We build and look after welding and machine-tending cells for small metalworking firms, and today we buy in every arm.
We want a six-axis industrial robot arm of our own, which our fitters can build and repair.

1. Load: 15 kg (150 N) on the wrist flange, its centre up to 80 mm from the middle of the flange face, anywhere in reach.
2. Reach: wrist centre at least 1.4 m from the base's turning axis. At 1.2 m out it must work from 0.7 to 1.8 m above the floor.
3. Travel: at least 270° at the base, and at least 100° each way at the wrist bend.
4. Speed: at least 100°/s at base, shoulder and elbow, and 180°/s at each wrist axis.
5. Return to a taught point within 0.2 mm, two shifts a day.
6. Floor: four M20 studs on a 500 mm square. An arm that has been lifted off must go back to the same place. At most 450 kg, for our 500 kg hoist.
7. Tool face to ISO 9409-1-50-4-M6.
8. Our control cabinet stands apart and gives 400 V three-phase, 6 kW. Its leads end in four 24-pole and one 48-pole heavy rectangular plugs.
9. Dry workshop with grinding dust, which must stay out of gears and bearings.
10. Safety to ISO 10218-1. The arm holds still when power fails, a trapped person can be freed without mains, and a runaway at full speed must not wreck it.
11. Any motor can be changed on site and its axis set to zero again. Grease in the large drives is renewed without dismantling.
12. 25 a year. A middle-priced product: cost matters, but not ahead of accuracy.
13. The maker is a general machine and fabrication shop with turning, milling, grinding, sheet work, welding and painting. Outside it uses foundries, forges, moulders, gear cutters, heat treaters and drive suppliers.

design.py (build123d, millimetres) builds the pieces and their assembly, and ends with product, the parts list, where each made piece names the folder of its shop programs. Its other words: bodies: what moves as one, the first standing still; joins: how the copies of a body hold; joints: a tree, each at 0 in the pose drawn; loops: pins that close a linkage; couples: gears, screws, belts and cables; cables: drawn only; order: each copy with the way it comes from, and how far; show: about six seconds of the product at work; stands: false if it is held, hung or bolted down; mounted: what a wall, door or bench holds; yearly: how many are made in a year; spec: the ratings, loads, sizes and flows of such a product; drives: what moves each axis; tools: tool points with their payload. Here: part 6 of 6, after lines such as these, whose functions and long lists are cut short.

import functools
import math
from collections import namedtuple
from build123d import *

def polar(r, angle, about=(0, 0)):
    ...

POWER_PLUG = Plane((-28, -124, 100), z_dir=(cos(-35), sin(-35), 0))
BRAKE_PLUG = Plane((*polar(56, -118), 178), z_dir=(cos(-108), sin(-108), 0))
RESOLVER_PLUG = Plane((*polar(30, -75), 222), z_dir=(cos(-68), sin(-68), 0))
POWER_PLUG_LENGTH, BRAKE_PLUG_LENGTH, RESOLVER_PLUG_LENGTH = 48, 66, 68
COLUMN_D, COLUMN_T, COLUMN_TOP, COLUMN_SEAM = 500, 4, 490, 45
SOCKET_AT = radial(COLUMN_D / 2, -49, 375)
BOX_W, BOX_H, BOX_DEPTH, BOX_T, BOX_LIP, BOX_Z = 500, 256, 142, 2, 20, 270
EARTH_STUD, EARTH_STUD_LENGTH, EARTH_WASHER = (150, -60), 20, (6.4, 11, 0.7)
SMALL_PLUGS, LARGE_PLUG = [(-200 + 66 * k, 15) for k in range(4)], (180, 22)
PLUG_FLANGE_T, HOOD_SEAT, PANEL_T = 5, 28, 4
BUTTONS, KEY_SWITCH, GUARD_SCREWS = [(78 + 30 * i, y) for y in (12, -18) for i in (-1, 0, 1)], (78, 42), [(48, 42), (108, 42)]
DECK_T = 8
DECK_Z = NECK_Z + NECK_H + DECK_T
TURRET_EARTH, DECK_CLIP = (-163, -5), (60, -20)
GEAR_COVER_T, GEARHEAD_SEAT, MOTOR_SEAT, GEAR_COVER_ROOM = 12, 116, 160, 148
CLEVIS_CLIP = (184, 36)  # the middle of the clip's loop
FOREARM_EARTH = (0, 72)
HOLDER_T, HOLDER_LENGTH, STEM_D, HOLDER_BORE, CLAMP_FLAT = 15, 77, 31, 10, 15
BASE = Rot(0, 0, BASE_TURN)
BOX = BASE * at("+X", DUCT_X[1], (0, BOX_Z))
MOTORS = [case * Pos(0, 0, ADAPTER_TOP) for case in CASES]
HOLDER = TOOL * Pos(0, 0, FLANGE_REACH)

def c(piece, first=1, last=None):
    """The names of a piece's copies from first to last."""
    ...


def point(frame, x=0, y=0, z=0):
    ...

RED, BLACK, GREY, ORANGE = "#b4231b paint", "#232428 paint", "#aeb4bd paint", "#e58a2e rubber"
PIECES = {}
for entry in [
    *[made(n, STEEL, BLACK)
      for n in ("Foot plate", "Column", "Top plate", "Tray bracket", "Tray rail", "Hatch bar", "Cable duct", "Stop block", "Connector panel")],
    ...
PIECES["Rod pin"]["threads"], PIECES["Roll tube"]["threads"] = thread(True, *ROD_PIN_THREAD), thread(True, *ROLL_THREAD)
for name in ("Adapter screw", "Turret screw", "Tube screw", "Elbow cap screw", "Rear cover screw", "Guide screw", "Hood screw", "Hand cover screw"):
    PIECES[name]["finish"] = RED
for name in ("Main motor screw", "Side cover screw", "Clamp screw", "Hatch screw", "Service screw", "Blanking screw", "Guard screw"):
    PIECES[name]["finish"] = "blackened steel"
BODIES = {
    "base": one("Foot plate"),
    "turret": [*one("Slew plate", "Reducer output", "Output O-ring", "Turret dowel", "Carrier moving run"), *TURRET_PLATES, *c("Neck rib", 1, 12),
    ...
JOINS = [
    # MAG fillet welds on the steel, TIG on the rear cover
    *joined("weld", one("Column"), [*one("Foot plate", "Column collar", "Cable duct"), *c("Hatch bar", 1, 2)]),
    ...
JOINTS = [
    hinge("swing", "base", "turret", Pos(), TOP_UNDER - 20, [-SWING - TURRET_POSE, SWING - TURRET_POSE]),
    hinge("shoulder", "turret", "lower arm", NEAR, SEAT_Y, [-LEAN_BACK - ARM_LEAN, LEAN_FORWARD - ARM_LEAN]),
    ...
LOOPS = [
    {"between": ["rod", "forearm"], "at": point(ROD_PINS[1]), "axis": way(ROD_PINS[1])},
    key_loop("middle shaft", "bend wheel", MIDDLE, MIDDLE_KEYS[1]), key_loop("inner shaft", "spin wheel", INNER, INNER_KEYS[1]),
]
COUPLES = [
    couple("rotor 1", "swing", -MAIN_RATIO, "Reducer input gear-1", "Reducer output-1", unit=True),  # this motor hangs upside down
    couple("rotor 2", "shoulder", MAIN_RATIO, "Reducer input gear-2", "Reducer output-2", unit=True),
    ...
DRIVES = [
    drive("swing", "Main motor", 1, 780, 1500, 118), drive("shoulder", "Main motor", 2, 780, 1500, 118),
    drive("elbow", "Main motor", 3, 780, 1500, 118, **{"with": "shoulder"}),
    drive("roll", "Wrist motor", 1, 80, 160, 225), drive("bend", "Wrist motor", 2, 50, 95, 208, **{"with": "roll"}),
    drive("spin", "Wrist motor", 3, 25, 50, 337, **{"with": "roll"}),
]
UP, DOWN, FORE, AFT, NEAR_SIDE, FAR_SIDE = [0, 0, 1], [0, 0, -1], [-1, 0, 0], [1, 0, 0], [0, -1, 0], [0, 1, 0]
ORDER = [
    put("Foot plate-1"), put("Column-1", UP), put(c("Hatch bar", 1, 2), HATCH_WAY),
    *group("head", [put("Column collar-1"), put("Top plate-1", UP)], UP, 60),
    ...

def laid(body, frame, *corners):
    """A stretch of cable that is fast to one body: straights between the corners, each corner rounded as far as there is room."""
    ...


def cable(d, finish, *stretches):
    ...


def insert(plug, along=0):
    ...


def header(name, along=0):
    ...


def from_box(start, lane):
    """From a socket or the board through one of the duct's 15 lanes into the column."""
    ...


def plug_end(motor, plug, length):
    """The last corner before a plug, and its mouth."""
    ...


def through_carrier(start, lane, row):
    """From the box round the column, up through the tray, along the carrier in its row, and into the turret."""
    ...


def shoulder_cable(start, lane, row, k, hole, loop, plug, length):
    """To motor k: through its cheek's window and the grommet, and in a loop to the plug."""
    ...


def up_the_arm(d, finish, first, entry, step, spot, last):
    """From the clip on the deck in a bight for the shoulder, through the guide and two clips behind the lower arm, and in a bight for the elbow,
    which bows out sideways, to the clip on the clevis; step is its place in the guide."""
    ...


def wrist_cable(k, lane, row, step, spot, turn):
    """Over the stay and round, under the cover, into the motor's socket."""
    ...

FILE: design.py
def earth_leads(lane, row):
    """From the stud in the box to the stud in the turret, and on to the screw in the gear cover."""
    run, entry = through_carrier((*EARTH_STUD, EARTH_STUD_LENGTH), lane, row)
    stud, spot = (*TURRET_EARTH, DECK_Z - DECK_T + EARTH_STUD_LENGTH), (7.3, 0)
    over = CLEVIS_CLIP[0] + spot[0]
    return [cable(4, EARTH_LEAD, run, laid("turret", Pos(), *entry[:-1], (*TURRET_EARTH, 715), stud)),
            up_the_arm(4, EARTH_LEAD, [], [stud, (*TURRET_EARTH, 696), (-90, -13, 696)], -18.5, spot,
                       [(over, -42, FOREARM_EARTH[1] - 4), (over, *FOREARM_EARTH), (MOTOR_SEAT + EARTH_WASHER[2] + 6, *FOREARM_EARTH)])]


def box_lead(d, finish, start, end, depth=80):
    return cable(d, finish, laid("base", BOX, start, (*start[:2], depth), (*end[:2], depth), end))


def swing_cable(d, start, lane, bight, plug, length):
    return cable(d, ORANGE, laid("base", BASE, *from_box(start, lane)[:-1], *bight, *plug_end(BASE.inverse() * MOTORS[0], plug, length)))


# The cabinet (left out) takes 400 V three-phase, 6 kVA, through a 16 A breaker. Its stop buttons, gate switch and enabling switch open two contactors
#   in series before the six drives, and cut the brakes' 24 V.
# Rails: 560 V DC link to the drives, 14 A peak for each main motor and 4 A for each wrist motor; 24 V 4 A for the brakes (0.7 A each main, 0.3 A each
#   wrist); 5 V 0.5 A for the encoders.
# Motors 1 to 3: drives 1 to 3, power socket, 4 x 1.5 mm2 shielded (12 across); in every motor cable one core is the protective earth of that motor
#   and its link. Their resolvers and thermistors: the drives' feedback inputs, signal sockets 1 to 3, 4 pairs (6 across).
# Brakes 1 to 3: J3 of the brake release board, 2 x 0.75 mm2 (6 across). Motors, brakes, encoders and thermistors 4 to 6: drives 4 to 6, power socket,
#   one hybrid cable each (9 across); their brake pairs are looped through J3.
# Board: J1 24 V and J2 the drives' six release outputs, from signal socket 4; J4 the six release buttons, and J6 the key switch in series with them;
#   J5 the service socket, for a 24 V battery. A 33 V suppressor across each coil lets its brake close in about 30 ms.
# Resolver sets and encoders count whole turns by gearing, with no battery, so each axis knows its place at power-up; the zero marks are their datum.
# The earth of the power socket goes to the stud in the box, and from there through the carrier to the stud in the turret, and up the arm to the
#   gear cover. The harness is laid in with its plugs on, through the hatch, the hand hole, the slit grommets and the gap in the guide.
BLACK_LEAD, EARTH_LEAD = "black rubber", "#8db52f rubber"
POWER, BRAKE, RESOLVER = (POWER_PLUG, POWER_PLUG_LENGTH), (BRAKE_PLUG, BRAKE_PLUG_LENGTH), (RESOLVER_PLUG, RESOLVER_PLUG_LENGTH)
CABLES = [
    swing_cable(12, insert(LARGE_PLUG, -40), 9, [(190, 40, 295), (160, 150, 277)], *POWER),
    swing_cable(6, header("J3", -16), 4, [(190, 40, 275), (120, 170, 212), (-20, 200, 199)], *BRAKE),
    swing_cable(6, insert(SMALL_PLUGS[0]), 3, [(190, 20, 275), (150, 130, 162)], *RESOLVER),
    shoulder_cable(insert(LARGE_PLUG, -20), 13, 7, 2, (0, 6), [], *POWER),
    shoulder_cable(header("J3", -8), 2, 8, 2, (-6, -7), [(-80, -295, 1125), (-135, -310, 1090), (-215, -322, 1085)], *BRAKE),
    shoulder_cable(insert(SMALL_PLUGS[1]), 0, 9, 2, (6, -7), [(-122, -310, 1085), (-122, -335, 1005), (-80, -362, 1005), (-100, -370, 1125)],
                   *RESOLVER),
    shoulder_cable(insert(LARGE_PLUG), 12, 0, 3, (0, 6), [(-150, 320, 1000), (-290, 270, 1010)], *POWER),
    shoulder_cable(header("J3"), 1, 2, 3, (6, -7), [(-90, 320, 1060)], *BRAKE),
    shoulder_cable(insert(SMALL_PLUGS[2]), 5, 1, 3, (-6, -7), [(-130, 340, 1030), (-260, 372, 1040)], *RESOLVER),
    wrist_cable(1, 6, 5, 0, polar(5.2, 180), 356),
    wrist_cable(2, 7, 4, -11, polar(5.2, 60), 345),
    wrist_cable(3, 11, 3, 11, polar(5.2, 300), 368),
    box_lead(6, BLACK_LEAD, insert(SMALL_PLUGS[3], -20), header("J1")), box_lead(7, BLACK_LEAD, insert(SMALL_PLUGS[3], 20), header("J2"), 90),
    box_lead(7, BLACK_LEAD, header("J3", 12), insert(LARGE_PLUG, -55), 90),
    *[box_lead(3, BLACK_LEAD, (*button, BOX_DEPTH + PANEL_T - 18), header("J4", 5 * k - 12), 108 - 4 * k) for k, button in enumerate(BUTTONS)],
    box_lead(5, BLACK_LEAD, (*KEY_SWITCH, BOX_DEPTH + PANEL_T - 24), header("J6"), 70),
    cable(5, BLACK_LEAD,
          laid("base", BASE, *from_box(header("J5"), 10)[:-1], (190, -40, 320),
               *[(*polar(r, -49), SOCKET_AT.origin.Z) for r in (205, COLUMN_D / 2 - 12)])),
    cable(4, EARTH_LEAD,
          laid("base", BOX, insert(LARGE_PLUG, 58), (*insert(LARGE_PLUG, 58)[:2], 70), (*EARTH_STUD, 50), (*EARTH_STUD, EARTH_STUD_LENGTH))),
    *earth_leads(8, 6),
]
SHOW = [
    {"move": {"swing": -35, "shoulder": 30, "elbow": 25, "roll": 0, "bend": 60, "spin": 0}, "seconds": 1.5},
    {"move": {"swing": 20, "shoulder": 35, "elbow": 10, "roll": 70, "bend": 45, "spin": 180}, "seconds": 1.5},
    {"move": {"swing": 30, "shoulder": -35, "elbow": 30, "roll": -60, "bend": -60, "spin": -180}, "seconds": 1.7},
    {"move": {"swing": 0, "shoulder": 0, "elbow": 0, "roll": 0, "bend": 0, "spin": 0}, "seconds": 1.3},
]

product = {
    "name": "15 six-axis industrial robot arm",
    "yearly": 25,
    "pieces": PIECES,
    "bodies": BODIES,
    "joins": JOINS,
    "joints": JOINTS,
    "loops": LOOPS,
    "couples": COUPLES,
    "drives": DRIVES,
    "tools": [{"on": "Tool flange-1", "at": point(HOLDER, z=HOLDER_LENGTH), "payload_kg": 15}],
    "cables": CABLES,
    "order": ORDER,
    "show": SHOW,
    "stands": False,
    "mounted": ["Foot plate-1", *c("Anchor stud", 1, 4)],
    "spec": {"grams": 330000, "volts": 400, "watts": 6000, "mates": [["Tool flange-1", "PCD 50"], ["Foot plate-1", "holes 500"]],
             "loads": [{"on": "Tool flange-1", "newtons": 150, "way": DOWN, "at": point(HOLDER)}]},
}
